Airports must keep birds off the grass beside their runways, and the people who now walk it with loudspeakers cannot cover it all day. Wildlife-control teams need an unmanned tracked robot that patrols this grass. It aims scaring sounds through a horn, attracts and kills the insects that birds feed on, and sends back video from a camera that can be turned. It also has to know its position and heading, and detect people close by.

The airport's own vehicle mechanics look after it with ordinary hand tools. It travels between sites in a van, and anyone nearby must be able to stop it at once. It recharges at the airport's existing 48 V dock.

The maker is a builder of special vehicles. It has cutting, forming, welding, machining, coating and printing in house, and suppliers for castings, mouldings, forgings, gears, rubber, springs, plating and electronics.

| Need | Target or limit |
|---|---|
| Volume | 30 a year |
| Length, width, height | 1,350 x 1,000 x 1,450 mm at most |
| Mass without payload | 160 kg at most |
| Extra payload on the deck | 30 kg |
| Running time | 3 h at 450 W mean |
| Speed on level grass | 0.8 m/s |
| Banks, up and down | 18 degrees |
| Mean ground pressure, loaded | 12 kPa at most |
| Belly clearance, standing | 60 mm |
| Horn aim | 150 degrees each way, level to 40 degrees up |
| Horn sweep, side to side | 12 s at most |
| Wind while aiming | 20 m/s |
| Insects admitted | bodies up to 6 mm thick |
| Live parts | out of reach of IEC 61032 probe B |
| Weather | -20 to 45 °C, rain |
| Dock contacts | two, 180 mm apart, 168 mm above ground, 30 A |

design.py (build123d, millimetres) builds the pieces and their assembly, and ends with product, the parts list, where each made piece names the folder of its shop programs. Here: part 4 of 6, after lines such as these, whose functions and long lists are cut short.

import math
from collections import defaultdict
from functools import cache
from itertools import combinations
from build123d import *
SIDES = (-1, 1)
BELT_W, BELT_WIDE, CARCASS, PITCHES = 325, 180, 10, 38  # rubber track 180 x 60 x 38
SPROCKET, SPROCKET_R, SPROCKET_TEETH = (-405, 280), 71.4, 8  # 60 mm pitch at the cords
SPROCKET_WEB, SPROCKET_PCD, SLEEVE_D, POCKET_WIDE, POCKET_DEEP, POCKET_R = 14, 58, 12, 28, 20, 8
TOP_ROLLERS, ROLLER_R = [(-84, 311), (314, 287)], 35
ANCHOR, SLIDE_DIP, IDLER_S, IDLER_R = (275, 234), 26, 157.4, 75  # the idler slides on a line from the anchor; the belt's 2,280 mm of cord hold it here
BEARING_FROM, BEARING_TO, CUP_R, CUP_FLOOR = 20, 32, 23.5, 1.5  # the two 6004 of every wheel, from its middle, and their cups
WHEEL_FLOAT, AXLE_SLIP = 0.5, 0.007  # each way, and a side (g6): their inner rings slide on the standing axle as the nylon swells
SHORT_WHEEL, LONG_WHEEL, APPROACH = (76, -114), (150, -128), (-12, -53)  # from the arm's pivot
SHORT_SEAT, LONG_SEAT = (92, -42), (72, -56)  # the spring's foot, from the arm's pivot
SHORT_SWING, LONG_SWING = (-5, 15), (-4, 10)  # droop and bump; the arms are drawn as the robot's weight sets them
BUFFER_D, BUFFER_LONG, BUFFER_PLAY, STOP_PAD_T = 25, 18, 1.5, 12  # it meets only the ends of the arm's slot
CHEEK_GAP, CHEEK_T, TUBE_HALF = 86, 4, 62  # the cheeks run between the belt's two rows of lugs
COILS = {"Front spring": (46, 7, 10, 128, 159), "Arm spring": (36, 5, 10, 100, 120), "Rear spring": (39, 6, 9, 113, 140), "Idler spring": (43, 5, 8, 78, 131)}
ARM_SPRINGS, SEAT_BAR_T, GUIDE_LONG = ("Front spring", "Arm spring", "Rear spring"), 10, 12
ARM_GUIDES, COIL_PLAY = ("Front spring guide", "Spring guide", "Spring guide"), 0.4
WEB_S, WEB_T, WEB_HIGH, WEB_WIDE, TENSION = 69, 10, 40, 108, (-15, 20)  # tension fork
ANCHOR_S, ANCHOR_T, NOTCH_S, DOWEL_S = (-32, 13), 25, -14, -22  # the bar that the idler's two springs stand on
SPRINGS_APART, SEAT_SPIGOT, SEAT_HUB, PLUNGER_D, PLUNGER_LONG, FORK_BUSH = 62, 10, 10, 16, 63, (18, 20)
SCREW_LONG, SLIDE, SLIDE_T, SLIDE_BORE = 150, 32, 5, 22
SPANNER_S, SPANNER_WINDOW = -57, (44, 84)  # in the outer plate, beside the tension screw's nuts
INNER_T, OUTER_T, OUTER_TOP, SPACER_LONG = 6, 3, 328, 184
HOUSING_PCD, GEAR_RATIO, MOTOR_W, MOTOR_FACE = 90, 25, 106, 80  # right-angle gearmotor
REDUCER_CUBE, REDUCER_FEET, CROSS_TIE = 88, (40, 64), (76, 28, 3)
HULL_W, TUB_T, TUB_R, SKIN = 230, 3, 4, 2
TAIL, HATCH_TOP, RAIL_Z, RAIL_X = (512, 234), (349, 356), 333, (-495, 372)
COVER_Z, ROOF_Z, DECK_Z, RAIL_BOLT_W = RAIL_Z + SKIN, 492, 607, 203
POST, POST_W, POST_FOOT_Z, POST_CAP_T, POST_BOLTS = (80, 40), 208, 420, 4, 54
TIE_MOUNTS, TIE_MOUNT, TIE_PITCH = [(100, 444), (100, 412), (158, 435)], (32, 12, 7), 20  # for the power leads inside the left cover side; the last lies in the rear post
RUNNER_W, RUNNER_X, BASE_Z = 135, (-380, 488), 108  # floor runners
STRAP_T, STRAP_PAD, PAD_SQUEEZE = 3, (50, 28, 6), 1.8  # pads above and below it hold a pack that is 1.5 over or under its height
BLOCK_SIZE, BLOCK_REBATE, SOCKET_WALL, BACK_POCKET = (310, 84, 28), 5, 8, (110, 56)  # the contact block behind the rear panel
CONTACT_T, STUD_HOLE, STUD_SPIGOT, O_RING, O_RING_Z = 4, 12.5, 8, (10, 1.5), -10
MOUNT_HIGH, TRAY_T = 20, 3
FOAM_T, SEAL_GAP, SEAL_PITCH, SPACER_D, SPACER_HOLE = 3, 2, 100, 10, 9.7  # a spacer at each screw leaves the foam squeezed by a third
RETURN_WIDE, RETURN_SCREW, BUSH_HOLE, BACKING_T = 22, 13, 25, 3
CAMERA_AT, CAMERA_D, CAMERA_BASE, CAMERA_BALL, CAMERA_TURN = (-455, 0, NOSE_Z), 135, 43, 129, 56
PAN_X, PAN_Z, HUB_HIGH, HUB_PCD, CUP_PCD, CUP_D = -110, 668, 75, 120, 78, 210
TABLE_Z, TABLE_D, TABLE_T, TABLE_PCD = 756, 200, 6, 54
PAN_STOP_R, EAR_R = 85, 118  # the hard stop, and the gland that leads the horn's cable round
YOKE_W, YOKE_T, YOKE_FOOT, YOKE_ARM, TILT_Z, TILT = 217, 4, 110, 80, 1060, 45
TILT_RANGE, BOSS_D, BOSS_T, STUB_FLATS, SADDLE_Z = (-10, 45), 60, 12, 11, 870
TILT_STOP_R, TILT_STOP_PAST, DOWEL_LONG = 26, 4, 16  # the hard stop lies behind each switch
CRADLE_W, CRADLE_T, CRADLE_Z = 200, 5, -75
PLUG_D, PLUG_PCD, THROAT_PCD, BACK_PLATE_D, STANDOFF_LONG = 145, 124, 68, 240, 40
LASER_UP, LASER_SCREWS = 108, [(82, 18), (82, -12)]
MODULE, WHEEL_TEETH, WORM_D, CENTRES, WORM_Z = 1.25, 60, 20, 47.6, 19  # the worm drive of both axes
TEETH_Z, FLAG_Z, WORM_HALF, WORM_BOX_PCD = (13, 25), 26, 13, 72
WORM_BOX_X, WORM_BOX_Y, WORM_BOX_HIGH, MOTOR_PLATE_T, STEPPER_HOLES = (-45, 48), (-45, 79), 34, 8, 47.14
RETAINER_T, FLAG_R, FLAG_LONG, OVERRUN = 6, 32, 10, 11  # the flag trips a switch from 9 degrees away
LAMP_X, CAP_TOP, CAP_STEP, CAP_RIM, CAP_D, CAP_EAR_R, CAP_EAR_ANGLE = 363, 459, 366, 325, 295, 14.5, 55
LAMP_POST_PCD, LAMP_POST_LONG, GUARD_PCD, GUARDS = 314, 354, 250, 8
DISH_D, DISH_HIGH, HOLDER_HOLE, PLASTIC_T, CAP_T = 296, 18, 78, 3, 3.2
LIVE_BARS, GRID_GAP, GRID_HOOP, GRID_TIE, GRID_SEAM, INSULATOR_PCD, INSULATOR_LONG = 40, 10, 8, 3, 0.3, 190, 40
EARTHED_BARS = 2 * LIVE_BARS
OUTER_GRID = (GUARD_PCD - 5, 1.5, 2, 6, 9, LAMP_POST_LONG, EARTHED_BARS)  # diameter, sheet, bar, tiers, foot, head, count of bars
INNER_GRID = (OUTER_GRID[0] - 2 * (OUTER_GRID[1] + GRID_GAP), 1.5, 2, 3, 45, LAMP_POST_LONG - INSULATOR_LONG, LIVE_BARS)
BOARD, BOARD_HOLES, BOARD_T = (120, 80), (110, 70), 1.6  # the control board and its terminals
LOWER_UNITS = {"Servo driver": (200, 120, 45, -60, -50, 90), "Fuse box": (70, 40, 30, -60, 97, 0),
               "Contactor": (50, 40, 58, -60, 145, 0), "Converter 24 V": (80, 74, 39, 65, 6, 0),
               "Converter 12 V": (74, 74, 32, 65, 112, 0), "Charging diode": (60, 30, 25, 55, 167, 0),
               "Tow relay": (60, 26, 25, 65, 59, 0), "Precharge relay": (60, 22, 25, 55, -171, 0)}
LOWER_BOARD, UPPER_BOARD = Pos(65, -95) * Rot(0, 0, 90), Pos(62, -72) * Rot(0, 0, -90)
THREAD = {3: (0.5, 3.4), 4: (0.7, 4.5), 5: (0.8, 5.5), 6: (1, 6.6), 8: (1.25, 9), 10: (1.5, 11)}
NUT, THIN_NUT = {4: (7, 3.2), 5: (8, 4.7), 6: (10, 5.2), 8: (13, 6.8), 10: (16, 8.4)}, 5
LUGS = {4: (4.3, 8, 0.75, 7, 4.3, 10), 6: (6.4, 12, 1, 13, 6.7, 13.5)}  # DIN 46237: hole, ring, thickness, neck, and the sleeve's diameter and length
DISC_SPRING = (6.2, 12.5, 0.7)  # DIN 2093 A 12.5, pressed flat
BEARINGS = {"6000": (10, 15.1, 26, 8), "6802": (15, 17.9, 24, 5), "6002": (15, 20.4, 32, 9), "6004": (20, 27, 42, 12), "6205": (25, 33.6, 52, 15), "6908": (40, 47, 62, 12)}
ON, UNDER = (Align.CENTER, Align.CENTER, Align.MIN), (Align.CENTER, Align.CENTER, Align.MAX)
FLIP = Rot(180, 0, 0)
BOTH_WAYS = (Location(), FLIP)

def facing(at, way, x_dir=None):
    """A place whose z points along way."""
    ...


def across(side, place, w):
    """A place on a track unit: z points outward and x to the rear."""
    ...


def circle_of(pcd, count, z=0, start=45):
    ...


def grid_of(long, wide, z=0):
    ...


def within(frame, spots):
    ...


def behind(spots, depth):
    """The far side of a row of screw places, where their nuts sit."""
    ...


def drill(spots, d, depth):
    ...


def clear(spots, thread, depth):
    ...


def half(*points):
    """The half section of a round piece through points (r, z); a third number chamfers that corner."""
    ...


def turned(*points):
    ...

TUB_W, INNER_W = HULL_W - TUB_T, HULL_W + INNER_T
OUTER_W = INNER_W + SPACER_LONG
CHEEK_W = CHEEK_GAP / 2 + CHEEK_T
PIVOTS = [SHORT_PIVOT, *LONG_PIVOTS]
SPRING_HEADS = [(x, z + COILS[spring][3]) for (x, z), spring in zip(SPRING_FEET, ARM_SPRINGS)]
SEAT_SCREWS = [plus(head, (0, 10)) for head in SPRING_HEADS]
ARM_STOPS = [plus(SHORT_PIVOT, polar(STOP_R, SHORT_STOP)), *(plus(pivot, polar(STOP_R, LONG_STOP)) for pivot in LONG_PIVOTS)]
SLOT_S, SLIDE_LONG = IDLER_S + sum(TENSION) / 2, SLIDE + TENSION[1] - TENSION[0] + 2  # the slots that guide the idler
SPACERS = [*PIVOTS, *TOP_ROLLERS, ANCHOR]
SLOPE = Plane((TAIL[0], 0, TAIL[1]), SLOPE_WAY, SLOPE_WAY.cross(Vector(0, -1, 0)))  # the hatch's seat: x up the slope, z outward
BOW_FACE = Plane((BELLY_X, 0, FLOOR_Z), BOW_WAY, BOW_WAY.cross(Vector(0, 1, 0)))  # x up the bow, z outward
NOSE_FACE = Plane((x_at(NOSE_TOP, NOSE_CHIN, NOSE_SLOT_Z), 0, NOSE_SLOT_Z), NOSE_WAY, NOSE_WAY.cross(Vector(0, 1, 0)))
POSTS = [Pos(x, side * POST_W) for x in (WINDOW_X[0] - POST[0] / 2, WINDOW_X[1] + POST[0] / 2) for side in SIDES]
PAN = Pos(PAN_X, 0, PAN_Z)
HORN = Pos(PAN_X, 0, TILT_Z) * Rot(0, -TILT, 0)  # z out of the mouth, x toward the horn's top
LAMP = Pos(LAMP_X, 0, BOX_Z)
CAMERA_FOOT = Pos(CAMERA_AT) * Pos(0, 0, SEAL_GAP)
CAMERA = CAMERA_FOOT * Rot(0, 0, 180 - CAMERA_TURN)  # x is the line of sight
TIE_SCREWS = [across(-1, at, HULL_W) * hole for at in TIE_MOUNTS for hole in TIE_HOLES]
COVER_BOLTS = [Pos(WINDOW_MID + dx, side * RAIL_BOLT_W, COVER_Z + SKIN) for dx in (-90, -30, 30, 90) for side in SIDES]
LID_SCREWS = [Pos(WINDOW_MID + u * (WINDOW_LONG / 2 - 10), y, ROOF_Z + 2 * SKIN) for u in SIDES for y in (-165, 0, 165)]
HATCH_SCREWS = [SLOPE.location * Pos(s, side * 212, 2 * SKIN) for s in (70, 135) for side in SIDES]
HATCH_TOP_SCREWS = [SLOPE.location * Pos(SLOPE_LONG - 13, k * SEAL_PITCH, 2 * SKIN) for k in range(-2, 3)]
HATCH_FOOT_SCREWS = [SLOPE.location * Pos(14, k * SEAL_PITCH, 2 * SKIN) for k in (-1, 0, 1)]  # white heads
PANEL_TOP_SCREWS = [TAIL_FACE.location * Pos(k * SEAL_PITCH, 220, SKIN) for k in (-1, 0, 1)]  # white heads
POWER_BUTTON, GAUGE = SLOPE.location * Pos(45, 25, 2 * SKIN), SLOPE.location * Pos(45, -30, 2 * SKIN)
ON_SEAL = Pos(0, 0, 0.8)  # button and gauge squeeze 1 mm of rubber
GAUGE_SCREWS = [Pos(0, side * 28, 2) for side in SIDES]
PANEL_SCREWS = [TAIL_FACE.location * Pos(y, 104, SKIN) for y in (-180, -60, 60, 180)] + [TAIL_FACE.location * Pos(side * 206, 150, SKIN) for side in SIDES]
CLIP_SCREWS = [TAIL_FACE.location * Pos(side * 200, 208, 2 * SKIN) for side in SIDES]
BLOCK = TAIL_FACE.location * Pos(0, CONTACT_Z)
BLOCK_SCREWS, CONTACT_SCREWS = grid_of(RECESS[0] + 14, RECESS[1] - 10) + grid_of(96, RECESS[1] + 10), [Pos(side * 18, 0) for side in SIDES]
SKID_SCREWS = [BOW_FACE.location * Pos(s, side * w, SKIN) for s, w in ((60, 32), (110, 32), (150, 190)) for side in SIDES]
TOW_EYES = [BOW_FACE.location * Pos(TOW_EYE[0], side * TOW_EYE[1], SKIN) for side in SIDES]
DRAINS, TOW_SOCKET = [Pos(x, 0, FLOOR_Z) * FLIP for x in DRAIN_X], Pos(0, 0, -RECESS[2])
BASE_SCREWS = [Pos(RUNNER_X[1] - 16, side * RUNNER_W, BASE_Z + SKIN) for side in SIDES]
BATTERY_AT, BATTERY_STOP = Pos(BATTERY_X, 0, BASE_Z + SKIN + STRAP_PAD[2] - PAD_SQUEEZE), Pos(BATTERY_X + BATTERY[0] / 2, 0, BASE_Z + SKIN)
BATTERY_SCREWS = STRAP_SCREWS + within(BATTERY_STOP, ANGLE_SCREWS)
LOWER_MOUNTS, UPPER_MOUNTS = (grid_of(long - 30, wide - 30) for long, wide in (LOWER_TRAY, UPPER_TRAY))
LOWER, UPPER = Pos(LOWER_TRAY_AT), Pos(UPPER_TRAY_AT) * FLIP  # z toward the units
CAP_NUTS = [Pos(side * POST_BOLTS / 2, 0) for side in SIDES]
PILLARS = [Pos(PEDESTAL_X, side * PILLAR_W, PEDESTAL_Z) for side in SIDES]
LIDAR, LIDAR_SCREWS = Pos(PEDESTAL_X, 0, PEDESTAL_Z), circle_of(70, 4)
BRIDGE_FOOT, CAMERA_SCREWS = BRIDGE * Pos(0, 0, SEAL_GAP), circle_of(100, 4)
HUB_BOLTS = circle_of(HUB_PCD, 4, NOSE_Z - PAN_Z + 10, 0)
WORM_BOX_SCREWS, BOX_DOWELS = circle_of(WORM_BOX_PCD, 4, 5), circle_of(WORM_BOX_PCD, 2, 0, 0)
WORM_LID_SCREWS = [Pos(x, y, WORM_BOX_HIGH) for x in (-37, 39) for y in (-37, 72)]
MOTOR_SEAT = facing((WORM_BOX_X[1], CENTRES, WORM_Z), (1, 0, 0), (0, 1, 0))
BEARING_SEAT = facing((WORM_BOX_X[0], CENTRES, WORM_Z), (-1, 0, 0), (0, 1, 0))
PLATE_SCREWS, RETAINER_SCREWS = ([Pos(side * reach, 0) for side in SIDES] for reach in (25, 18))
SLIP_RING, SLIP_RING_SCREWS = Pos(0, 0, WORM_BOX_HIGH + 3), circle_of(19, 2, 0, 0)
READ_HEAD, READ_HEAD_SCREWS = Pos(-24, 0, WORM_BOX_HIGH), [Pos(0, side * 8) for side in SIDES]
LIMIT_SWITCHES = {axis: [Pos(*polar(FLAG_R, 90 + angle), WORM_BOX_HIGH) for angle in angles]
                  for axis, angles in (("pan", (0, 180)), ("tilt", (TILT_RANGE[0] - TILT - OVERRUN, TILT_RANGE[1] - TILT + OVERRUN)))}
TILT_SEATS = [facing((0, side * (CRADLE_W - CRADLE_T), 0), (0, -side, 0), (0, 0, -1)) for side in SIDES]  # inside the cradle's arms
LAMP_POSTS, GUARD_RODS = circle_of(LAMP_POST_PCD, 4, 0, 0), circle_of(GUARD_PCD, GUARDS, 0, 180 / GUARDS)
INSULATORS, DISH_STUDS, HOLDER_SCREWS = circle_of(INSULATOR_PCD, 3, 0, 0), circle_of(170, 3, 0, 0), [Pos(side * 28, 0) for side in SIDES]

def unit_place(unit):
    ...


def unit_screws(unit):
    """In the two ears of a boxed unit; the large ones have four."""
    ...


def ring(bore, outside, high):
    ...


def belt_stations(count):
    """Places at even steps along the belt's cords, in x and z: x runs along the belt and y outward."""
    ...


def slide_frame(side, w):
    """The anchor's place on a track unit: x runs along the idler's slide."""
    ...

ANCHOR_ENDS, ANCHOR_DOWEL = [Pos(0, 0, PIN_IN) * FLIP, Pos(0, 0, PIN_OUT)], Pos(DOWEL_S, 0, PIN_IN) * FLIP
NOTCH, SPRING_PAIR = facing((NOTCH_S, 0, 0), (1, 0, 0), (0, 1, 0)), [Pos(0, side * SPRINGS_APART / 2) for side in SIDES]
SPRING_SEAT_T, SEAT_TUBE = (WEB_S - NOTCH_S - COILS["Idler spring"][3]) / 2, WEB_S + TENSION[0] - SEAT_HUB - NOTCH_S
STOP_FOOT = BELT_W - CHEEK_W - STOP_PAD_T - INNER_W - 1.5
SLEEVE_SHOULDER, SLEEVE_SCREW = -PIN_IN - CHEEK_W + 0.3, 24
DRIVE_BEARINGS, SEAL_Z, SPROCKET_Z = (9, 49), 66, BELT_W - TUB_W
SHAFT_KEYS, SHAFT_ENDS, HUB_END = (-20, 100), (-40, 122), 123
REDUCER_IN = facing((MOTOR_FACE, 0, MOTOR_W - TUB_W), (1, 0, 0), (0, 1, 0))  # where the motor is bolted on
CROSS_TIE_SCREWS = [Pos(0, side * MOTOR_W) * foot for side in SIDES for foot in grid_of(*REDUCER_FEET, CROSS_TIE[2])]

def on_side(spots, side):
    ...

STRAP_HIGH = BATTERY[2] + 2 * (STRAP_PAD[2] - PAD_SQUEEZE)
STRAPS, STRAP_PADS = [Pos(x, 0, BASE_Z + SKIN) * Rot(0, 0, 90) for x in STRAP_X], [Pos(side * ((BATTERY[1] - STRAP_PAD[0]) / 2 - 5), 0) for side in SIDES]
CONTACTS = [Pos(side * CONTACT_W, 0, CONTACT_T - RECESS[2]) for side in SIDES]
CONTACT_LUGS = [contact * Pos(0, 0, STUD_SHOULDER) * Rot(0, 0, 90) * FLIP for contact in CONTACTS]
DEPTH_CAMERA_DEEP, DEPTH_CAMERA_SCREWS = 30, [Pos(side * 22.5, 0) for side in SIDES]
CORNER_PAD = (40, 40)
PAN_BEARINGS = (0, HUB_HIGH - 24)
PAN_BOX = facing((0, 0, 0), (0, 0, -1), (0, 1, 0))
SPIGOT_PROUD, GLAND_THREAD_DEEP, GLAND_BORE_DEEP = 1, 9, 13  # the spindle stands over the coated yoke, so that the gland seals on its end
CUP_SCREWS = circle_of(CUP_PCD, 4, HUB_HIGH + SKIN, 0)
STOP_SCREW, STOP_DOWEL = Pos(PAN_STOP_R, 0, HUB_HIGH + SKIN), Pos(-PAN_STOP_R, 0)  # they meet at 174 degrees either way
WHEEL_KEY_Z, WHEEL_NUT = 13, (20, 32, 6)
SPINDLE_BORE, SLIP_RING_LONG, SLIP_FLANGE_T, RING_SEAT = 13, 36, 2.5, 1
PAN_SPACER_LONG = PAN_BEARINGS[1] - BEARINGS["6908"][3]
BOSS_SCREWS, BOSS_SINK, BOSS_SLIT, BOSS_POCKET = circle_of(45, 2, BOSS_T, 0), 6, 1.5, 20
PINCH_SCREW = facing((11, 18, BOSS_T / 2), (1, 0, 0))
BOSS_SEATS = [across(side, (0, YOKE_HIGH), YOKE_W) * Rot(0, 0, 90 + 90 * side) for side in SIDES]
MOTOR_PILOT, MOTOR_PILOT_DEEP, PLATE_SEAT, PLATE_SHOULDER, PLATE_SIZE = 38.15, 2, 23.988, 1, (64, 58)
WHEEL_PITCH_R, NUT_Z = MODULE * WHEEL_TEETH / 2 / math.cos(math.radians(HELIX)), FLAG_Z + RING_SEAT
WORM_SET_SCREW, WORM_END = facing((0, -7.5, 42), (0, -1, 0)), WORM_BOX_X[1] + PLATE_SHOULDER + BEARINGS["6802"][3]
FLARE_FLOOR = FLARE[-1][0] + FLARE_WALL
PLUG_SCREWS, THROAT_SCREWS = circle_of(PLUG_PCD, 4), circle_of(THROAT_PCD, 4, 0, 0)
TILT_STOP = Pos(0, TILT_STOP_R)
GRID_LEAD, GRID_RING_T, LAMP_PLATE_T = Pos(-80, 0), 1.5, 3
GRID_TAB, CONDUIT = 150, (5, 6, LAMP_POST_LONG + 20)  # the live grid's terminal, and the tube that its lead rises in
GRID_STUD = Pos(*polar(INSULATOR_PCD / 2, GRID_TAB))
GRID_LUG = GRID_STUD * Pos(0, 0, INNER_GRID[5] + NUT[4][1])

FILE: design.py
def grid_insulator():
    """Hangs dry under the cap; its sheds give 70 of creepage"""
    sheds = [corner for z in (5, 14, 23, 32) for corner in ((8, z), (12.5, z), (12.5, z + 2), (8, z + 4))]
    with BuildPart() as insulator:
        turned((0, 0), (8, 0), *sheds, (8, INSULATOR_LONG), (0, INSULATOR_LONG))
        drill([FLIP, Pos(0, 0, INSULATOR_LONG)], 5, 10)
    return insulator.part


def grid_tiers(tiers, foot, head):
    """Where each tier of slots begins, and their height."""
    high = (head - foot - 2 * GRID_HOOP - (tiers - 1) * GRID_TIE) / tiers
    return [foot + GRID_HOOP + k * (high + GRID_TIE) for k in range(tiers)], high


def grid(d, thick, bar, tiers, foot, head, count):
    """A slotted strip, rolled into a drum with its seam in the middle of a slot."""
    step, (starts, high) = 360 / count, grid_tiers(tiers, foot, head)
    wide = step - math.degrees(2 * bar / (d - thick))
    with BuildPart() as drum:
        revolve(half((d / 2 - thick, foot), (d / 2, foot), (d / 2, head), (d / 2 - thick, head)), Axis.Z, 360 - GRID_SEAM)
        slots = [Solid.revolve(half((d / 2 - 4, z), (d / 2 + 4, z), (d / 2 + 4, z + high), (d / 2 - 4, z + high)), wide, Axis.Z) for z in starts]
        with PolarLocations(0, count, -(wide + GRID_SEAM) / 2):
            add(slots, mode=Mode.SUBTRACT)
    return drum.part


def make_outer_grid():
    return grid(*OUTER_GRID)


def make_inner_grid():
    return grid(*INNER_GRID)


def make_grid_ring():
    """Keeps each end of the live grid round; the upper one hangs from the insulators and carries the terminal"""
    r = INNER_GRID[0] / 2 - INNER_GRID[1] - 0.05
    with BuildPart() as hoop:
        with BuildSketch():
            Circle(r)
            Circle(r - 6, mode=Mode.SUBTRACT)
            for count, start in ((len(INSULATORS), 0), (1, GRID_TAB)):
                with PolarLocations(INSULATOR_PCD / 2 + 3, count, start):
                    SlotCenterToCenter(6, 16)
        extrude(amount=-GRID_RING_T)
        clear(INSULATORS, 5, GRID_RING_T)
        clear([GRID_STUD], 4, GRID_RING_T)
    return hoop.part


def make_lead_conduit():
    """Earthed by the fitting that it stands in, it takes the grid's lead up into the dry under the cap"""
    return ring(*CONDUIT)


def make_holder_gasket():
    with BuildPart() as gasket:
        add(ring(36, 74, FOAM_T))
        drill(within(Pos(0, 0, FOAM_T), HOLDER_SCREWS), SPACER_HOLE, FOAM_T)
    return gasket.part


def lamp_holder():
    """E27"""
    with BuildPart() as holder:
        turned((0, 0), (35, 0), (35, 9, 2), (22, 9), (22, 50, 2), (13, 50), (13, 26), (0, 26))
        drill(within(FLIP, HOLDER_SCREWS), 4, 8.5)
    return holder.part


def ultraviolet_tube():
    with BuildPart() as tube:
        turned((0, 26), (13, 26, 1), (13, 52), (20, 58), (20, 85, 2), (0, 85))
        with Locations(*((side * 9, 0, 85) for side in SIDES)):
            Cylinder(7, 165, align=ON)
        with Locations((0, 0, 246)):
            Box(18, 10, 10)
    return tube.part


# ================================================================ assembly: where each copy goes, and in which order
places, bodies = defaultdict(list), defaultdict(list, hull=[])
joins, joints, stops, couples, springs, drives, groups = [], [], [], [], [], [], []
UP, DOWN, FORWARD, BACK = (0, 0, 1), (0, 0, -1), (-1, 0, 0), (1, 0, 0)


def point(at, local=(0, 0, 0)):
    return [round(v, 4) for v in (at * Pos(local)).position]


def direction(at, local=UP):
    return [round(v, 5) for v in (at * Pos(local)).position - at.position]


class Bench:
    """The steps that build the robot, or a group of it that is built aside. Places count from `at`, ways from each copy."""

    def __init__(self, at=Location(), body="hull"):
        self.at, self.body, self.steps = at, body, []

    def enter(self, piece, spot, body):
        places[piece].append(self.at * spot)
        name = f"{piece}-{len(places[piece])}"
        bodies[body or self.body].append(name)
        return name

    def put(self, piece, spots=Location(), way=UP, body=None, travel=30, **joined):
        """One copy or a row of them; weld=, press= or glue= name what they are joined to."""
        steps, names = defaultdict(list), []
        for spot in spots if isinstance(spots, list) else [spots]:
            names.append(self.enter(piece, spot, body))
            steps[tuple(direction(self.at * spot, way))].append(names[-1])
            joins.extend([names[-1], other, how] for how, others in joined.items() for other in (others if isinstance(others, list) else [others]))
        self.steps += [{"put": copies, "from": list(side), "travel": travel} for side, copies in steps.items()]
        return names if isinstance(spots, list) else names[0]

    def unit(self, parts, way=UP, travel=80):
        """The parts of one bought unit, each (piece, place, body), in one step."""
        names = [self.enter(*part) for part in parts]
        self.steps.append({"put": names, "from": direction(self.at * parts[0][1], way), "travel": travel})
        return names

    def bearing(self, size, spot, way, inner_body, outer_body, housing):
        inner, outer = self.unit([(f"Bearing {size} inner ring", spot, inner_body), (f"Bearing {size} outer ring", spot, outer_body)], way)
        joins.append([outer, housing, "press"])
        return inner

    def clinch(self, thread, spots, sheet):
        self.put(f"Clinch nut M{thread}", spots, press=sheet)

    def fit(self, name, group, way=UP, travel=250):
        """Brings in a group that was built aside."""
        groups.append({"group": name, "steps": group.steps})
        self.steps.append({"put": [f"@{name}"], "from": direction(self.at, way), "travel": travel})

    def by_path(self, *moves):
        """The last step needs several straight moves, listed from its place outward."""
        del self.steps[-1]["from"], self.steps[-1]["travel"]
        self.steps[-1]["path"] = [direction(self.at, move) for move in moves]


def hinge(name, on, at, axis=(0, -1, 0), **words):
    joints.append({"name": name, "type": "hinge", "on": on, "moves": name, "at": point(at), "axis": list(axis), **words})


def with_nuts(piece, spot, *rows):
    """A sheet with its rows (thread, places) of clinch nuts pressed in, as a group."""
    bench = Bench()
    sheet = bench.put(piece, spot)
    for thread, spots in rows:
        bench.clinch(thread, spots, sheet)
    return bench, sheet


def seal(bench, gasket, seat, screws, lid_t, spot=Location(), way=UP):
    """Self-adhesive foam on its seat, and a spacer for each screw of the lid that will squeeze it."""
    bench.put(gasket, spot, way, glue=seat)
    bench.put("Gasket spacer", [screw * Pos(0, 0, -lid_t - SEAL_GAP) for screw in screws])


def weld(copy, *others):
    joins.extend([copy, other, "weld"] for other in others)  # TIG


# ---------------------------------------------------------------- track units
def wheel(bench, name, piece, axle, spot, way, riders):
    """A spool with two cups. The greased axle slides into the first bearing; the second is pressed home by its outer ring. Circlips hold them."""
    aside, seats = Bench(bench.at * spot, bench.body), [end * Pos(0, 0, BEARING_FROM) for end in BOTH_WAYS]
    drum = aside.put(piece, body=name)
    cups = aside.put("Bearing cup", seats, body=name, press=drum)
    aside.bearing("6004", seats[0], UP, bench.body, name, cups[0])
    aside.put(axle, way=DOWN)
    aside.bearing("6004", seats[1], UP, bench.body, name, cups[1])
    aside.put("Circlip 20", [end * Pos(0, 0, BEARING_TO + WHEEL_FLOAT) for end in BOTH_WAYS])
    bench.fit(name, aside, way)
    hinge(name, bench.body, aside.at)
    riders.append((name, drum))


def hull_bolt(robot, side, at, long=20):
    """Goes in from inside the tub, behind the gearmotor, through its side and into a cross member on the inner plate."""
    robot.put(f"Flange bolt M10x{long}", across(side, at, TUB_W) * FLIP)
    robot.by_path((0, -side * (long + 45), 0), (60, 0, 0), (0, 0, 300))


def axle_ends(at):
    return [across(side, at, CHEEK_W) for side in SIDES]


def swing_arm(robot, side, name, number, riders):
    short = number == 0
    kind, seat, swing = ("Short", SHORT_SEAT, SHORT_SWING) if short else ("Long", LONG_SEAT, LONG_SWING)
    arm = Bench(Pos(PIVOTS[number][0], side * BELT_W, PIVOTS[number][1]), name)
    tube = arm.put("Pivot tube", across(1, (0, 0), 0))
    bar = arm.put("Seat bar", Pos(seat[0], 0, seat[1]))
    cheeks = [arm.put(f"{kind} cheek", Pos(0, end * (CHEEK_W - CHEEK_T / 2)), (0, end, 0), weld=[tube, bar]) for end in (-side, side)]
    pad = arm.put(f"{kind} stop pad", Pos(0, -side * (CHEEK_W + STOP_PAD_T / 2)), (0, -side, 0), weld=cheeks[0])
    arm.put(ARM_GUIDES[number], Pos(seat[0], 0, seat[1]), press=bar)
    arm.put("Pivot bush", [across(end, (0, 0), TUBE_HALF) for end in SIDES], press=tube)
    for label, piece, at, way in (("wheel", "Road wheel", SHORT_WHEEL, DOWN), ("roller", "Roller", APPROACH, FORWARD)) if short else (("wheel", "Road wheel", LONG_WHEEL, DOWN),):
        wheel(arm, f"{name} {label}", piece, "Wheel axle", across(side, at, 0), way, riders)
        arm.put("Flange bolt M10x20", axle_ends(at))
    arm.put("Pivot pin", across(side, (0, 0), 0), DOWN, "hull")
    arm.put("Pin cap", across(side, (0, 0), 0), body="hull")
    robot.fit(name, arm, (0, side, 0))
    hull_bolt(robot, side, PIVOTS[number])
    spring = robot.put(ARM_SPRINGS[number], arm.at * Pos(seat[0], 0, seat[1]), (0, side, 0), name)  # the arm hangs low for it, until its stop is in
    stop = Bench(across(side, ARM_STOPS[number], INNER_W))
    pin = stop.put("Stop pin")
    buffer = stop.put("Stop buffer", Pos(0, 0, STOP_FOOT), glue=pin)
    robot.fit(f"{name} stop", stop, (0, side, 0))
    hull_bolt(robot, side, ARM_STOPS[number])
    hinge(name, "hull", arm.at, range=list(swing))
    stops.extend({"joint": name, "at": angle, "between": [pad, buffer]} for angle in swing)
    foot = (seat[0], 0, seat[1])
    springs.append({"copy": spring, "from": ["hull", point(arm.at * Pos(0, 0, COILS[ARM_SPRINGS[number]][3]), foot)], "to": [name, point(arm.at, foot)]})


def tensioner(robot, side, name, riders):
    """For a belt change, a spanner through the outer plate's window runs the nut down the tension screw and draws the idler forward."""
    fork, nut_body, lock_body = Bench(slide_frame(side, BELT_W), f"{name} fork"), f"{name} tension screw", f"{name} lock nut"
    front, notch, axle = facing((WEB_S, 0, 0), FORWARD, UP), facing((NOTCH_S, 0, 0), BACK, UP), (IDLER_S, 0)
    web = fork.put("Fork web", front)
    fork.put("Fork cheek", [Pos(IDLER_S, end * (CHEEK_W - CHEEK_T / 2)) for end in SIDES], BACK, weld=web)
    plungers = fork.put("Spring plunger", within(front, SPRING_PAIR), press=web)
    fork.put("Tension screw", front * Pos(0, 0, -WEB_T) * FLIP, travel=SCREW_LONG)
    wheel(fork, f"{name} idler", "Idler", "Wheel axle", across(side, axle, 0), BACK, riders)
    fork.put("Guide sleeve", axle_ends(axle))
    fork.put("Cap screw M10x45", [end * Pos(0, 0, SLEEVE_SCREW) for end in axle_ends(axle)])
    fork.put("Slide block", [end * Pos(0, 0, SLEEVE_SHOULDER) for end in axle_ends(axle)])
    for foot in within(front * Pos(0, 0, SPRING_SEAT_T), SPRING_PAIR):
        springs.append({"copy": fork.put("Idler spring", foot, travel=80), "from": ["hull", point(fork.at * foot, (0, 0, COILS["Idler spring"][3]))], "to": [fork.body, point(fork.at * foot)]})
    bridge, seats = Bench(fork.at), within(notch, SPRING_PAIR[::-1])
    anchor = bridge.put("Anchor", across(side, (0, 0), 0))
    bridge.put("Anchor dowel", across(side, (0, 0), 0) * ANCHOR_DOWEL * Pos(0, 0, -9), press=anchor)
    tubes = bridge.put("Spring seat", seats, press=anchor)
    for seat, tube in zip(seats, tubes):
        bridge.put("Fork bush", seat * Pos(0, 0, SEAT_TUBE - FORK_BUSH[1]), press=tube)
    fork.fit(f"{name} anchor", bridge, FORWARD)  # in a vice, until the nut catches
    nut_face, pitch = facing((ANCHOR_S[0] - TENSION[1], 0, 0), FORWARD, UP), THREAD[10][0]
    draw = fork.put("Nut M10", nut_face, body=nut_body)
    lock = fork.put("Thin nut M10", nut_face * Pos(0, 0, NUT[10][1]), body=lock_body)
    robot.fit(fork.body, fork, (0, side, 0))
    hull_bolt(robot, side, ANCHOR, 30)
    line, run_down = {"at": point(fork.at), "axis": direction(fork.at, BACK)}, 360 * (TENSION[1] - TENSION[0]) / pitch
    on_screw = {"type": "screw", "on": fork.body, **line, "pitch": pitch, "range": [0, run_down], "holds_by": [lock, draw]}
    joints.append({"name": fork.body, "type": "slide", "on": "hull", "moves": fork.body, **line, "range": list(TENSION)})
    joints.append({"name": nut_body, "moves": nut_body, **on_screw, "after": {fork.body: TENSION[0]}})
    joints.append({"name": lock_body, "moves": lock_body, **on_screw, "after": {fork.body: TENSION[0], nut_body: run_down}})
    stops.extend([{"joint": fork.body, "at": TENSION[0], "between": [plungers[0], tubes[0]]}, {"joint": fork.body, "at": TENSION[1], "between": [draw, anchor]}])


def sprocket_phase(side):
    first_lug = belt_stations(PITCHES)[0].position - Vector(SPROCKET)
    return Rot(0, 0, -side * math.degrees(math.atan2(first_lug.Y, first_lug.X)))


def track_drive(robot, side, name):
    track_body, rotor_body, at, phase = f"{name} track", f"{name} rotor", across(side, SPROCKET, TUB_W), sprocket_phase(side)
    bearings = Bench(at)
    housing = bearings.put("Drive housing")
    rings = [bearings.bearing("6205", Pos(0, 0, DRIVE_BEARINGS[1]), DOWN, track_body, "hull", housing)]
    shaft = bearings.put("Drive shaft", phase, DOWN, track_body, press=rings)
    joins.append([bearings.bearing("6205", Pos(0, 0, DRIVE_BEARINGS[0]), DOWN, track_body, "hull", housing), shaft, "press"])
    bearings.put("Circlip 52", Pos(0, 0, DRIVE_BEARINGS[0] - 2), DOWN)
    bearings.put("Drive seal", Pos(0, 0, SEAL_Z), press=housing)
    bearings.put("Key 8x7x32", [phase * Pos(8.5, 0, z) for z in SHAFT_KEYS], BACK, track_body)
    robot.fit(f"{name} drive housing", bearings, (0, side, 0))
    gearmotor = Bench(at)
    _, output, sleeve = gearmotor.unit([("Reducer case", Location(), "hull"), ("Reducer output", phase, track_body), ("Reducer input", REDUCER_IN, rotor_body)])
    stator, rotor, *_ = gearmotor.unit([(f"Motor {part}", REDUCER_IN, rotor_body if part == "rotor" else "hull") for part in ("stator", "rotor", "brake", "encoder")])
    gearmotor.put("Cap screw M6x20", within(REDUCER_IN, circle_of(HOUSING_PCD, 4, 9)))
    robot.fit(f"{name} gearmotor", gearmotor)
    robot.by_path((0, -side * 45, 0), (60, 0, 0), (0, 0, 250))
    robot.put("Cap screw M6x25", within(at, circle_of(HOUSING_PCD, 4, 14.5)))
    hinge(track_body, "hull", at * Pos(0, 0, SPROCKET_Z))
    hinge(rotor_body, "hull", at * REDUCER_IN, BACK)
    couples.append({"follows": rotor_body, "drive": track_body, "ratio": -side * GEAR_RATIO, "between": [sleeve, output], "unit": True})
    drives.append({"joint": track_body, "by": [stator, rotor], "rated": 35, "peak": 70, "speed": 720, "brake": True})


def sprocket_drum(robot, side, name):
    """It goes in after the belt, which is lifted 19 round it."""
    track_body, at = f"{name} track", across(side, SPROCKET, TUB_W)
    drum = Bench(at * sprocket_phase(side), track_body)
    drum.put("Sprocket hub")
    sprocket = drum.put("Sprocket", Pos(0, 0, SPROCKET_Z))
    drum.put("Drive sleeve", circle_of(SPROCKET_PCD, 4, SPROCKET_Z), press=sprocket)
    drum.put("Clamp ring", Pos(0, 0, SPROCKET_Z + SPROCKET_WEB))
    drum.put("Cap screw M6x40", circle_of(SPROCKET_PCD, 4, SPROCKET_Z + SPROCKET_WEB + 4))
    robot.fit(f"{name} sprocket", drum, (0, side, 0))
    robot.steps[-1]["aside"] = {f"Track-{len(places['Track'])}": [-30.5, 0, 19]}
    robot.put("Hub cap", at * Pos(0, 0, HUB_END), body=track_body)
    robot.put("Flange bolt M10x60", at * Pos(0, 0, HUB_END + 42), body=track_body)
    return sprocket


def top_roller(robot, side, name, number, riders, **step):
    wheel(robot, f"{name} top roller {number + 1}", "Roller", "Roller axle", across(side, TOP_ROLLERS[number], BELT_W), (0, side, 0), riders)
    robot.steps[-1].update(step)
    hull_bolt(robot, side, TOP_ROLLERS[number])


def track_unit(robot, side):
    name, outward, riders = "left" if side < 0 else "right", (0, side, 0), []
    frame = Bench()
    plate = frame.put("Inner plate", Pos(0, side * (HULL_W + INNER_T / 2)))
    for (x, z), screw, guide in zip(SPRING_HEADS, SEAT_SCREWS, ARM_GUIDES):
        seat = Pos(x, side * BELT_W, z) * Rot(0, 0, 90 + 90 * side)
        box = frame.put("Spring box", seat, (0, -1, 0), weld=plate)
        frame.put("Seat cap", across(side, screw, OUTER_W), weld=box)
        frame.put(guide, seat * FLIP, press=box)
    robot.fit(f"{name} inner plate", frame, outward)
    track_drive(robot, side, name)
    for number in range(len(PIVOTS)):
        swing_arm(robot, side, f"{name} arm {number + 1}", number, riders)
    tensioner(robot, side, name, riders)
    top_roller(robot, side, name, 0, riders)
    belt = robot.put("Track", Pos(0, side * BELT_W))
    robot.steps[-1] = {"put": [belt], "in_place": "wound"}  # laid over the wheels before the sprocket and the rear top roller are on, with the idler drawn forward
    sprocket = sprocket_drum(robot, side, name)
    top_roller(robot, side, name, 1, riders, aside={belt: [6, 0, 19]})
    guard = Bench()
    outer = guard.put(f"{name.title()} outer plate", Pos(0, side * (OUTER_W + OUTER_T / 2)))
    guard.put("Guide rail", slide_frame(side, OUTER_W - INNER_T / 2) * Pos(SLOT_S, 0), (0, -side, 0), weld=outer)
    robot.fit(f"{name} outer plate", guard, outward)
    robot.put("Countersunk screw M4x12", [across(side, at, OUTER_W + OUTER_T) for at in SEAT_SCREWS])
    robot.put("Flange bolt M10x20", [across(side, at, OUTER_W + OUTER_T) for at in SPACERS])
    robot.put("Spanner plug", slide_frame(side, OUTER_W) * across(side, (SPANNER_S, 0), OUTER_T))
    couples.extend({"follows": rider, "drive": f"{name} track", "between": [drum, sprocket], "belt": belt} for rider, drum in riders)


# ---------------------------------------------------------------- hull
def tub(robot):
    floor = robot.put("Hull floor")
    robot.clinch(5, behind(SKID_SCREWS, SKIN + TUB_T) + behind(PANEL_SCREWS, SKIN + SEAL_GAP + TUB_T) + behind(CLIP_SCREWS, 2 * SKIN + SEAL_GAP + TUB_T), floor)
    robot.clinch(4, behind(PANEL_TOP_SCREWS + HATCH_FOOT_SCREWS, SKIN + SEAL_GAP + TUB_T), floor)
    for side, name in zip(SIDES, ("Left", "Right")):
        nuts = behind(on_side(BATTERY_SCREWS, side), STRAP_T + 2 * SKIN) + behind(on_side(BASE_SCREWS, side), 2 * SKIN)
        group, runner = with_nuts("Floor runner", Pos(0, side * RUNNER_W, BASE_Z) * FLIP, (6, nuts))
        robot.fit(f"{name.lower()} runner", group)
        weld(runner, floor)
    for side, name in zip(SIDES, ("Left", "Right")):
        group, wall = with_nuts(f"{name} hull side", Location(), (6, behind(on_side(COVER_BOLTS, side), SKIN + SEAL_GAP + TUB_T)), (5, behind(on_side(HATCH_SCREWS, side), SKIN + SEAL_GAP + TUB_T)))
        group.put("Rail packer", Pos(0, side * RAIL_BOLT_W, RAIL_Z), weld=wall)
        robot.fit(f"{name.lower()} hull side", group, (0, side, 0))
        weld(wall, floor)
    robot.put("Skid plate", way=(-1, 0, -1))
    robot.put("Button screw M5x10", SKID_SCREWS)
    for eye in TOW_EYES:
        robot.put("Tow eye", eye)
        for piece, depth in (("Tow backing", SKIN + TUB_T), ("Nut M10", SKIN + TUB_T + BACKING_T)):
            robot.put(piece, behind([eye], depth))
            robot.by_path(direction(eye, (0, 0, -30)), (0, -eye.position.Y / 2, 0), (0, 0, 300))
    robot.put("Floor drain", DRAINS)
    robot.put("Bow gasket", way=BOW_FACE.z_dir, glue=floor)


def electronics(bench, name, at, mounts, units, board):
    """A tray of modules on four rubber mounts, which are there already."""
    aside = Bench(at)
    sheet = aside.put(name)
    aside.clinch(4, behind([unit_place(unit) * screw for unit in units.values() for screw in unit_screws(unit)], 2 + TRAY_T), sheet)
    for piece, unit in units.items():
        aside.put(piece, unit_place(unit))
        aside.put("Cap screw M4x8", within(unit_place(unit), unit_screws(unit)))
    aside.put("Board standoff", within(board, grid_of(*BOARD_HOLES, TRAY_T)))
    aside.put("Control board", board * Pos(0, 0, TRAY_T + 10))
    aside.put("Button screw M3x6", within(board, grid_of(*BOARD_HOLES, TRAY_T + 10 + BOARD_T)))
    bench.fit(name.lower(), aside, direction(at))
    bench.put("Button screw M6x10", within(at * Pos(0, 0, TRAY_T), mounts))


def hull_inside(robot):
    tie = Pos(SPROCKET[0], 0, SPROCKET[1] + REDUCER_CUBE / 2)
    robot.put("Cross tie", tie)
    robot.put("Cap screw M8x16", within(tie, CROSS_TIE_SCREWS))
    base = Bench()
    base.put("Strap pad", [at * pad * FLIP for at in STRAPS for pad in STRAP_PADS], DOWN, glue=base.put("Base plate"))
    feet = within(LOWER * Pos(0, 0, -MOUNT_HIGH), LOWER_MOUNTS)
    base.put("Rubber mount", feet)
    base.put("Button screw M6x10", behind(feet, SKIN))
    robot.fit("base plate", base)
    robot.put("Button screw M6x10", BASE_SCREWS)
    robot.put("Battery", BATTERY_AT)
    robot.put("Battery stop", BATTERY_STOP, travel=300)
    for number, at in enumerate(STRAPS):
        strap = Bench(at)
        strap.put("Strap pad", within(Pos(0, 0, STRAP_HIGH), STRAP_PADS), DOWN, glue=strap.put("Battery strap"))
        robot.fit(f"strap {number + 1}", strap)
    robot.put("Cap screw M6x12", BATTERY_SCREWS)
    electronics(robot, "Lower tray", LOWER, LOWER_MOUNTS, LOWER_UNITS, LOWER_BOARD)

def tail(robot):
    panel = Bench(BLOCK)
    panel.put("Contact block")
    for number, (contact, lug) in enumerate(zip(CONTACTS, CONTACT_LUGS)):
        pad = Bench(BLOCK * contact)
        pad.put("Contact stud", way=DOWN, solder=pad.put("Charging contact"))
        pad.put("Stud seal", Pos(0, 0, O_RING_Z), DOWN)
        panel.fit(f"contact {number + 1}", pad)
        panel.put("Countersunk screw M4x12", within(contact, CONTACT_SCREWS))
        for piece, z in (("Ring terminal M6", 0), ("Disc spring", LUGS[6][2]), ("Nut M6", LUGS[6][2] + DISC_SPRING[2])):
            panel.put(piece, lug * Pos(0, 0, z))
    panel.put("Tow socket", TOW_SOCKET)
    panel.put("Ring nut M16", behind([TOW_SOCKET], SOCKET_WALL))
    panel.put("Rear panel", BLOCK.inverse(), BACK, glue=panel.put("Block gasket", Pos(0, 0, -SEAL_GAP)))
    panel.put("Button screw M4x12", within(Pos(0, 0, SKIN), BLOCK_SCREWS))
    seal(robot, "Panel gasket", "Hull floor-1", PANEL_SCREWS + PANEL_TOP_SCREWS + [screw * Pos(0, 0, -SKIN) for screw in CLIP_SCREWS], SKIN, way=BACK)
    robot.fit("rear panel", panel, BACK)
    robot.put("Button screw M5x10", PANEL_SCREWS)
    robot.put("White screw", PANEL_TOP_SCREWS)


def cover(robot):
    bench = Bench()
    hood = bench.put("Hood")
    pedestal = bench.put("Pedestal", weld=hood)
    front = Bench()
    nose = front.put("Nose")
    chin = front.put("Chin", way=BACK, weld=nose)
    behind_nose = NOSE_FACE.location * Pos(0, 0, -SKIN)
    front.put("Camera bracket", behind_nose * Rot(0, 0, 90), DOWN, weld=nose)
    bench.fit("nose", front, FORWARD)
    weld(nose, hood)
    walls = []
    for side, name in zip(SIDES, ("Left", "Right")):
        flank, tubes = Bench(), []
        walls.append(flank.put(f"{name} cover side"))
        for post in on_side(POSTS, side):
            tubes.append(flank.put("Post", post * Pos(0, 0, POST_FOOT_Z), (0, -side, 0), weld=walls[-1]))
            top = post * Pos(0, 0, DECK_Z)
            group, cap = with_nuts("Post cap", top, (6, behind(within(top, CAP_NUTS), POST_CAP_T)))
            flank.fit(cap.lower(), group)
            weld(cap, tubes[-1])
        gusset = flank.put("Post gusset", Pos(0, side * (POST_W - POST[1] / 2 + SKIN / 2)), (0, -side, 0), weld=tubes[-1])
        if side < 0:
            group, riser = with_nuts("Riser", Location(), (4, behind(LID_SCREWS + HATCH_TOP_SCREWS, 3 * SKIN)))
            bench.fit("riser", group, BACK)
            weld(riser, hood)
        bench.fit(f"{name.lower()} cover side", flank, (0, side, 0))
        weld(walls[-1], hood, riser)
        weld(riser, *tubes, gusset)
    bench.put("Nose window", behind_nose, (0, -1, 0), glue=nose)
    bench.by_path(direction(NOSE_FACE.location, (0, 0, -2)), direction(NOSE_FACE.location, (0, -70, 0)), (120, 0, 0), (0, 0, -200))
    bench.put("Corner gasket", [behind_nose * Pos(-2, side * (HULL_W - CORNER_PAD[1] / 2)) for side in SIDES], DOWN, glue=nose)
    bench.by_path(direction(NOSE_FACE.location, (0, 0, -2)), direction(NOSE_FACE.location, (-10, 0, 0)), (120, 0, 0), (0, 0, -200))
    camera = behind_nose * Pos(0, 0, -DEPTH_CAMERA_DEEP)
    bench.put("Depth camera", camera)
    bench.by_path(direction(NOSE_FACE.location, (0, -40, 0)), (120, 0, 0), (0, 0, -200))
    bench.put("Button screw M3x6", behind(within(camera, DEPTH_CAMERA_SCREWS), SKIN))
    bench.put("Lidar", LIDAR)
    bench.put("Button screw M4x8", behind(within(LIDAR, LIDAR_SCREWS), SKIN))
    for at, wall in zip(TIE_MOUNTS, (SKIN, SKIN, SKIN + 2)):
        bench.put("Tie mount", across(-1, at, HULL_W - wall) * FLIP)
        bench.by_path((0, 3, 0), (0, 0, POST_FOOT_Z - 25 - at[1]), (0, 80, 0), (0, 0, -200))
    bench.put("Button screw M4x8", TIE_SCREWS)
    bench.put("Pillar", PILLARS)
    bench.put("Button screw M6x12", behind(PILLARS, SKIN))
    for side, name in zip(SIDES, ("Left", "Right")):
        robot.put("Rail gasket", Pos(0, side * (RAIL_BOLT_W + 15), RAIL_Z), glue=f"{name} hull side-1")
    robot.fit("cover", bench)
    robot.by_path((-50, 0, 0), (0, 0, 300))
    robot.put("Cap screw M6x12", COVER_BOLTS)
    seal(robot, "Roof gasket", riser, LID_SCREWS, SKIN)
    robot.put("Roof lid")
    robot.put("Button screw M4x12", LID_SCREWS)
    seal(robot, "Hatch gasket", "Hull floor-1", HATCH_SCREWS + HATCH_TOP_SCREWS + HATCH_FOOT_SCREWS, SKIN, SLOPE.location)
    hatch, _ = with_nuts("Hatch", Location(), (3, behind(within(GAUGE, GAUGE_SCREWS), 2 * SKIN)))
    hatch.put("Button seal", POWER_BUTTON)
    hatch.put("Power button", POWER_BUTTON * ON_SEAL)
    hatch.put("Ring nut M22", behind([POWER_BUTTON], SKIN))
    hatch.put("Gauge seal", GAUGE)
    hatch.put("Charge gauge", GAUGE * ON_SEAL)
    hatch.put("Button screw M3x8", within(GAUGE * ON_SEAL, GAUGE_SCREWS))
    robot.fit("hatch", hatch, SLOPE.z_dir)
    robot.put("Button screw M5x12", HATCH_SCREWS)
    robot.put("Button screw M4x10", HATCH_TOP_SCREWS)
    robot.put("White screw", HATCH_FOOT_SCREWS)
    robot.put("Hatch clip", [Pos(0, spot.position.Y) for spot in CLIP_SCREWS], BACK)
    robot.put("Button screw M5x12", CLIP_SCREWS)


# ---------------------------------------------------------------- horn
def worm_drive(bench, at, name, shaft, hand, out, seat):
    """Builds the drive round a keyed shaft on the body `shaft`, whose bearings lie in `seat`. The axis `name` turns the wheel about z by `hand`; `out` leads into the open."""
    box, worm_body = Bench(bench.at * at, bench.body), f"{name} worm"
    box.put("Box dowel", within(Pos(0, 0, 5 - DOWEL_LONG), BOX_DOWELS), press=seat)
    case = box.put("Worm box")
    box.by_path((0, 0, 45), out)
    box.put("Cap screw M5x20" if name == "tilt" else "Cap screw M5x16", WORM_BOX_SCREWS)
    box.by_path((0, 0, 60), out)
    box.put("Key 6x6x14", Pos(7.5, 0, WHEEL_KEY_Z), body=shaft)
    box.by_path((8, 0, 0), (0, 0, 45), out)
    gear = box.put("Worm wheel", body=shaft)
    box.by_path((0, 0, 45), out)
    box.put("Lock nut KM4", Pos(0, 0, NUT_Z), body=shaft)
    flag = box.put("Flag ring", Pos(0, 0, TEETH_Z[1]), body=shaft, glue=gear)
    box.put("Magnet ring", Pos(0, 0, FLAG_Z), body=shaft, glue=flag)
    axis = facing((0, CENTRES, WORM_Z), (1, 0, 0), (0, -1, 0))
    worm = box.put("Worm", axis, body=worm_body)
    box.by_path((0, 3.5, 0), (105, 0, 0), out)
    joins.append([box.bearing("6000", BEARING_SEAT * Pos(0, 0, -BEARINGS["6000"][3]), UP, worm_body, box.body, case), worm, "press"])
    box.put("Circlip 10", BEARING_SEAT, body=worm_body)
    box.put("Bearing retainer", BEARING_SEAT)
    box.put("Button screw M3x12", within(BEARING_SEAT * Pos(0, 0, RETAINER_T), RETAINER_SCREWS))
    face = MOTOR_SEAT * Pos(0, 0, MOTOR_PLATE_T)
    flange = Bench(box.at * MOTOR_SEAT, box.body)
    flange.bearing("6802", Pos(0, 0, PLATE_SHOULDER), UP, worm_body, box.body, flange.put("Motor plate"))
    box.fit(f"{name} motor plate", flange, BACK)
    box.by_path((40, 0, 0), out)
    box.put("Countersunk screw M4x16", within(face, PLATE_SCREWS))
    motor = box.unit([("Stepper case", face, None), ("Stepper rotor", face, worm_body)])
    box.put("Cap screw M5x10", within(face, grid_of(STEPPER_HOLES, STEPPER_HOLES, 5)))
    box.by_path((65, 0, 0), out)
    box.put("Set screw M4x4", axis * WORM_SET_SCREW, body=worm_body)
    lid = Bench(box.at, box.body)
    lid.put(f"{name.title()} lid")
    lid.put("Read head", READ_HEAD, DOWN)
    lid.put("Button screw M3x6", within(Pos(0, 0, 3) * READ_HEAD, READ_HEAD_SCREWS))
    lid.put("Limit switch", LIMIT_SWITCHES[name])
    box.fit(f"{name} lid", lid)
    box.put("Button screw M3x8", within(Pos(0, 0, 3), WORM_LID_SCREWS))
    bench.steps += box.steps
    hinge(worm_body, box.body, box.at * axis, direction(box.at * axis))
    couples.append({"follows": worm_body, "drive": name, "ratio": hand * WHEEL_TEETH, "between": [worm, gear]})
    return motor


def pan_unit(shell):
    hub = Bench(PAN)
    housing = hub.put("Pan hub")
    rings = [hub.bearing("6908", Pos(0, 0, PAN_BEARINGS[1]), UP, "pan", "hull", housing)]
    hub.put("Bearing spacer", Pos(0, 0, PAN_BEARINGS[1] - PAN_SPACER_LONG / 2), DOWN, "pan", 60)
    rings.append(hub.bearing("6908", Pos(0, 0, PAN_BEARINGS[0]), DOWN, "pan", "hull", housing))
    hub.put("Pan seal", Pos(0, 0, HUB_HIGH - 8), press=housing)
    shell.fit("pan hub", hub)
    shell.put("Cap screw M8x25", within(PAN, HUB_BOLTS))
    shell.put("Nut M8", behind(within(PAN, HUB_BOLTS), 10 + 2 * SKIN))
    cup, _ = with_nuts("Pan cup", PAN, (6, behind([PAN * STOP_SCREW], SKIN)))
    cup.put("Cap screw M6x8", PAN * STOP_SCREW)
    shell.fit("pan cup", cup)
    shell.put("Button screw M4x8", within(PAN, CUP_SCREWS))
    spindle = shell.put("Pan spindle", PAN * Rot(0, 0, 90), body="pan", press=rings)
    motor = worm_drive(shell, PAN * PAN_BOX, "pan", "pan", -1, (0, 0, 150), housing)
    capsule = PAN * PAN_BOX * SLIP_RING
    joins.append([shell.unit([("Slip ring body", capsule, None), ("Slip ring rotor", capsule, "pan")])[1], spindle, "press"])
    shell.put("Button screw M3x6", within(capsule * Pos(0, 0, SLIP_FLANGE_T), SLIP_RING_SCREWS))
    hinge("pan", "hull", PAN, UP, range=[-170, 170])
    drives.append({"joint": "pan", "by": motor, "rated": 15, "peak": 28, "speed": 30, "brake": False})


def horn(robot):
    table = Bench(Pos(PAN_X, 0, TABLE_Z), "pan")
    table.put("Stop dowel", STOP_DOWEL * Pos(0, 0, TABLE_T - 14), DOWN, press=table.put("Turntable"))
    table.put("Cable gland M16", Pos(EAR_R, 0, TABLE_T))
    robot.fit("turntable", table)
    fork = Bench(table.at * Pos(0, 0, TABLE_T), "pan")
    yoke = fork.put("Yoke")
    corners = [Rot(0, 0, turn) * Pos(side * (YOKE_FOOT / 2 - 8), YOKE_T - YOKE_W, YOKE_T) for turn in (0, 180) for side in SIDES]
    fork.put("Yoke gusset", corners, (0, 1, 1), weld=yoke)
    for side in SIDES:
        fork.put("Cable saddle", across(side, (0, SADDLE_Z - TABLE_Z - TABLE_T), YOKE_W - YOKE_T) * FLIP, glue=yoke)
    robot.fit("yoke", fork)
    robot.put("Cap screw M6x20", within(fork.at, circle_of(TABLE_PCD, 4, YOKE_T)), body="pan")
    robot.put("Cable gland M20", fork.at * Pos(0, 0, YOKE_T + SPIGOT_PROUD), body="pan")
    head = Bench(HORN, "tilt")
    head.put("Cradle")
    ends = []
    for side, seat in zip(SIDES, TILT_SEATS):
        carrier = Bench(HORN * seat * Pos(0, 0, -CRADLE_T) * FLIP * Rot(0, 0, 90 - 90 * side), "tilt")
        housing = carrier.put("Bearing carrier")
        inner = carrier.bearing("6002", Location(), DOWN, "pan", "tilt", housing)
        head.fit(f"tilt bearing {(side + 3) // 2}", carrier, (0, side, 0))
        stub = head.put("Drive stub" if side > 0 else "Plain stub", seat if side > 0 else seat * Rot(0, 0, -2 * TILT), body="pan", travel=150, press=inner)
        ends.append((carrier.at, housing, stub))
    head.put("Cap screw M5x16", within(TILT_SEATS[0], circle_of(WORM_BOX_PCD, 4)))
    motor = worm_drive(head, TILT_SEATS[1], "tilt", "pan", 1, (0, 200, 0), housing)
    flare = Bench(HORN, "tilt")
    plug = flare.put("Plug")
    flare.put("Insert M5", within(Pos(0, 0, FLARE_FLOOR) * FLIP, PLUG_SCREWS), press=plug)
    flare.put("Plug liner", way=DOWN, travel=150, glue=plug)  # epoxy round the rim, which also closes the mouths of the slots
    bell = Bench(HORN, "tilt")
    bell.put("Throat fairing", Pos(0, 0, FLARE_FLOOR), glue=bell.put("Flare"))
    flare.fit("bell", bell, DOWN)
    head.fit("flare", flare)
    back = Pos(0, 0, CRADLE_Z) * FLIP
    head.put("Standoff", within(back, PLUG_SCREWS))
    head.put("Throat", way=DOWN)
    head.put("Countersunk screw M4x10", within(back * Pos(0, 0, 6), THROAT_SCREWS))
    head.put("Compression driver", Pos(0, 0, CRADLE_Z - 6), DOWN)
    head.put("Back plate", back * Pos(0, 0, STANDOFF_LONG))
    head.put("Button screw M5x10", within(back * Pos(0, 0, STANDOFF_LONG + SKIN), PLUG_SCREWS))
    head.put("Laser", way=(0, -1, 0))
    head.put("Cap screw M4x10", [across(-1, at, CRADLE_W + 6) for at in LASER_SCREWS])
    robot.fit("horn", head)
    for (at, housing, stub), seat in zip(ends, within(fork.at, BOSS_SEATS)):
        robot.put("Tilt stop dowel", at * TILT_STOP, body="tilt", glue=housing)
        robot.put("Yoke boss", seat, body="pan", clamp=stub)
        robot.put("Cap screw M4x25", seat * PINCH_SCREW, body="pan", travel=80)
        robot.put("Cap screw M5x10", within(seat * Pos(0, 0, -BOSS_SINK), BOSS_SCREWS), body="pan")
    robot.put("Star knob", [across(side, (PAN_X, TILT_Z), YOKE_W + BOSS_T) for side in SIDES], body="pan")
    hinge("tilt", "pan", HORN, (0, 1, 0), range=[end - TILT for end in TILT_RANGE])
    drives.append({"joint": "tilt", "by": motor, "rated": 15, "peak": 28, "speed": 15, "brake": False})


# ---------------------------------------------------------------- deck
def insect_lamp(shell, box):
    """For the tube and the dish: the cap comes off, the lead comes off its terminal, and after four screws the whole cage lifts away."""
    lamp, foot, under, top = Bench(LAMP), Pos(0, 0, SEAL_GAP), Pos(0, 0, LAMP_POST_LONG), Pos(0, 0, LAMP_POST_LONG + LAMP_PLATE_T)
    lamp.put("Cable bush 12", behind([Location()], SKIN), press=box)
    seal(lamp, "Holder gasket", box, within(foot, HOLDER_SCREWS), 0)
    lamp.put("Lamp holder", foot)
    lamp.put("Button screw M4x12", behind(HOLDER_SCREWS, SKIN))
    fitting = lamp.put("Conduit fitting", GRID_LEAD)
    lamp.put("Ring nut M12", behind([GRID_LEAD], SKIN))
    lamp.put("Lead conduit", GRID_LEAD * Pos(0, 0, -8), crimp=fitting)
    lamp.put("Gasket spacer", DISH_STUDS)
    lamp.put("Lamp dish", foot * FLIP, DOWN, travel=80)
    lamp.put("Nut M4", within(foot * Pos(0, 0, PLASTIC_T), DISH_STUDS))
    lamp.put("Ultraviolet tube", foot)
    lamp.put("Lamp post", LAMP_POSTS)
    lamp.put("Post backing", behind(LAMP_POSTS, SKIN))
    lamp.put("Button screw M5x12", behind(LAMP_POSTS, SKIN + BACKING_T))
    live, cage, roof, hung = Bench(LAMP), Bench(LAMP), Bench(LAMP), Pos(0, 0, INNER_GRID[5])
    drum = live.put("Inner grid", Rot(0, 0, 180 / LIVE_BARS))
    live.put("Grid ring", [hung, Pos(0, 0, INNER_GRID[4]) * Rot(0, 0, 90) * FLIP], weld=drum)  # the lower ring's tabs stand clear of the earthed conduit
    cage.put("Guard rod", GUARD_RODS, weld=cage.put("Outer grid", Rot(0, 0, 180 / EARTHED_BARS)))
    roof.put("Cable bush 12", top * GRID_LEAD, press=roof.put("Lamp plate", under))
    roof.put("Cap spacer", top)
    roof.put("Button screw M6x12", behind([top], LAMP_PLATE_T))
    live.put("Button screw M4x10", behind([hung * GRID_STUD], GRID_RING_T), travel=300)
    live.put("Nut M4", hung * GRID_STUD)
    live.put("Grid insulator", within(hung, INSULATORS))
    live.put("Button screw M5x10", behind(within(hung, INSULATORS), GRID_RING_T), travel=300)
    roof.fit("live grid", live, DOWN)
    roof.put("Button screw M5x12", within(top, INSULATORS))
    roof.fit("cage", cage, DOWN, 400)
    roof.put("Nut M5", within(top, GUARD_RODS))
    lamp.fit("lamp roof", roof, travel=400)
    lamp.put("Button screw M5x12", within(top, LAMP_POSTS))
    lamp.put("Ring terminal M4", GRID_LUG)
    lamp.by_path((0, 0, 15), (50, 0, 0), (0, 0, 150))
    lamp.put("Nut M4", GRID_LUG * Pos(0, 0, LUGS[4][2]), travel=60)
    lamp.put("Lamp cap")
    lamp.put("Eye bolt", Pos(0, 0, CAP_TOP))
    shell.steps += lamp.steps


def camera(shell):
    ball = CAMERA * Pos(0, 0, CAMERA_BALL)
    seal(shell, "Camera gasket", "Deck nose-1", within(CAMERA_FOOT, CAMERA_SCREWS), 0, Pos(CAMERA_AT))
    base, fork, head, *_ = shell.unit([("Camera base", CAMERA_FOOT, None), ("Camera fork", CAMERA, "camera pan"),
                                       *((piece, ball, "camera tilt") for piece in ("Camera head", "Camera window", "Camera lamp"))])
    shell.put("Button screw M4x12", behind(within(Pos(CAMERA_AT), CAMERA_SCREWS), SKIN))
    hinge("camera pan", "hull", CAMERA, UP, range=[CAMERA_TURN - 175, CAMERA_TURN + 175])
    hinge("camera tilt", "camera pan", ball, direction(ball, (0, -1, 0)), range=[-15, 90])
    drives.extend([{"joint": "camera pan", "by": [base, fork], "rated": 0.5, "peak": 0.8, "speed": 60, "brake": False},
                   {"joint": "camera tilt", "by": [fork, head], "rated": 0.5, "peak": 0.8, "speed": 40, "brake": False}])
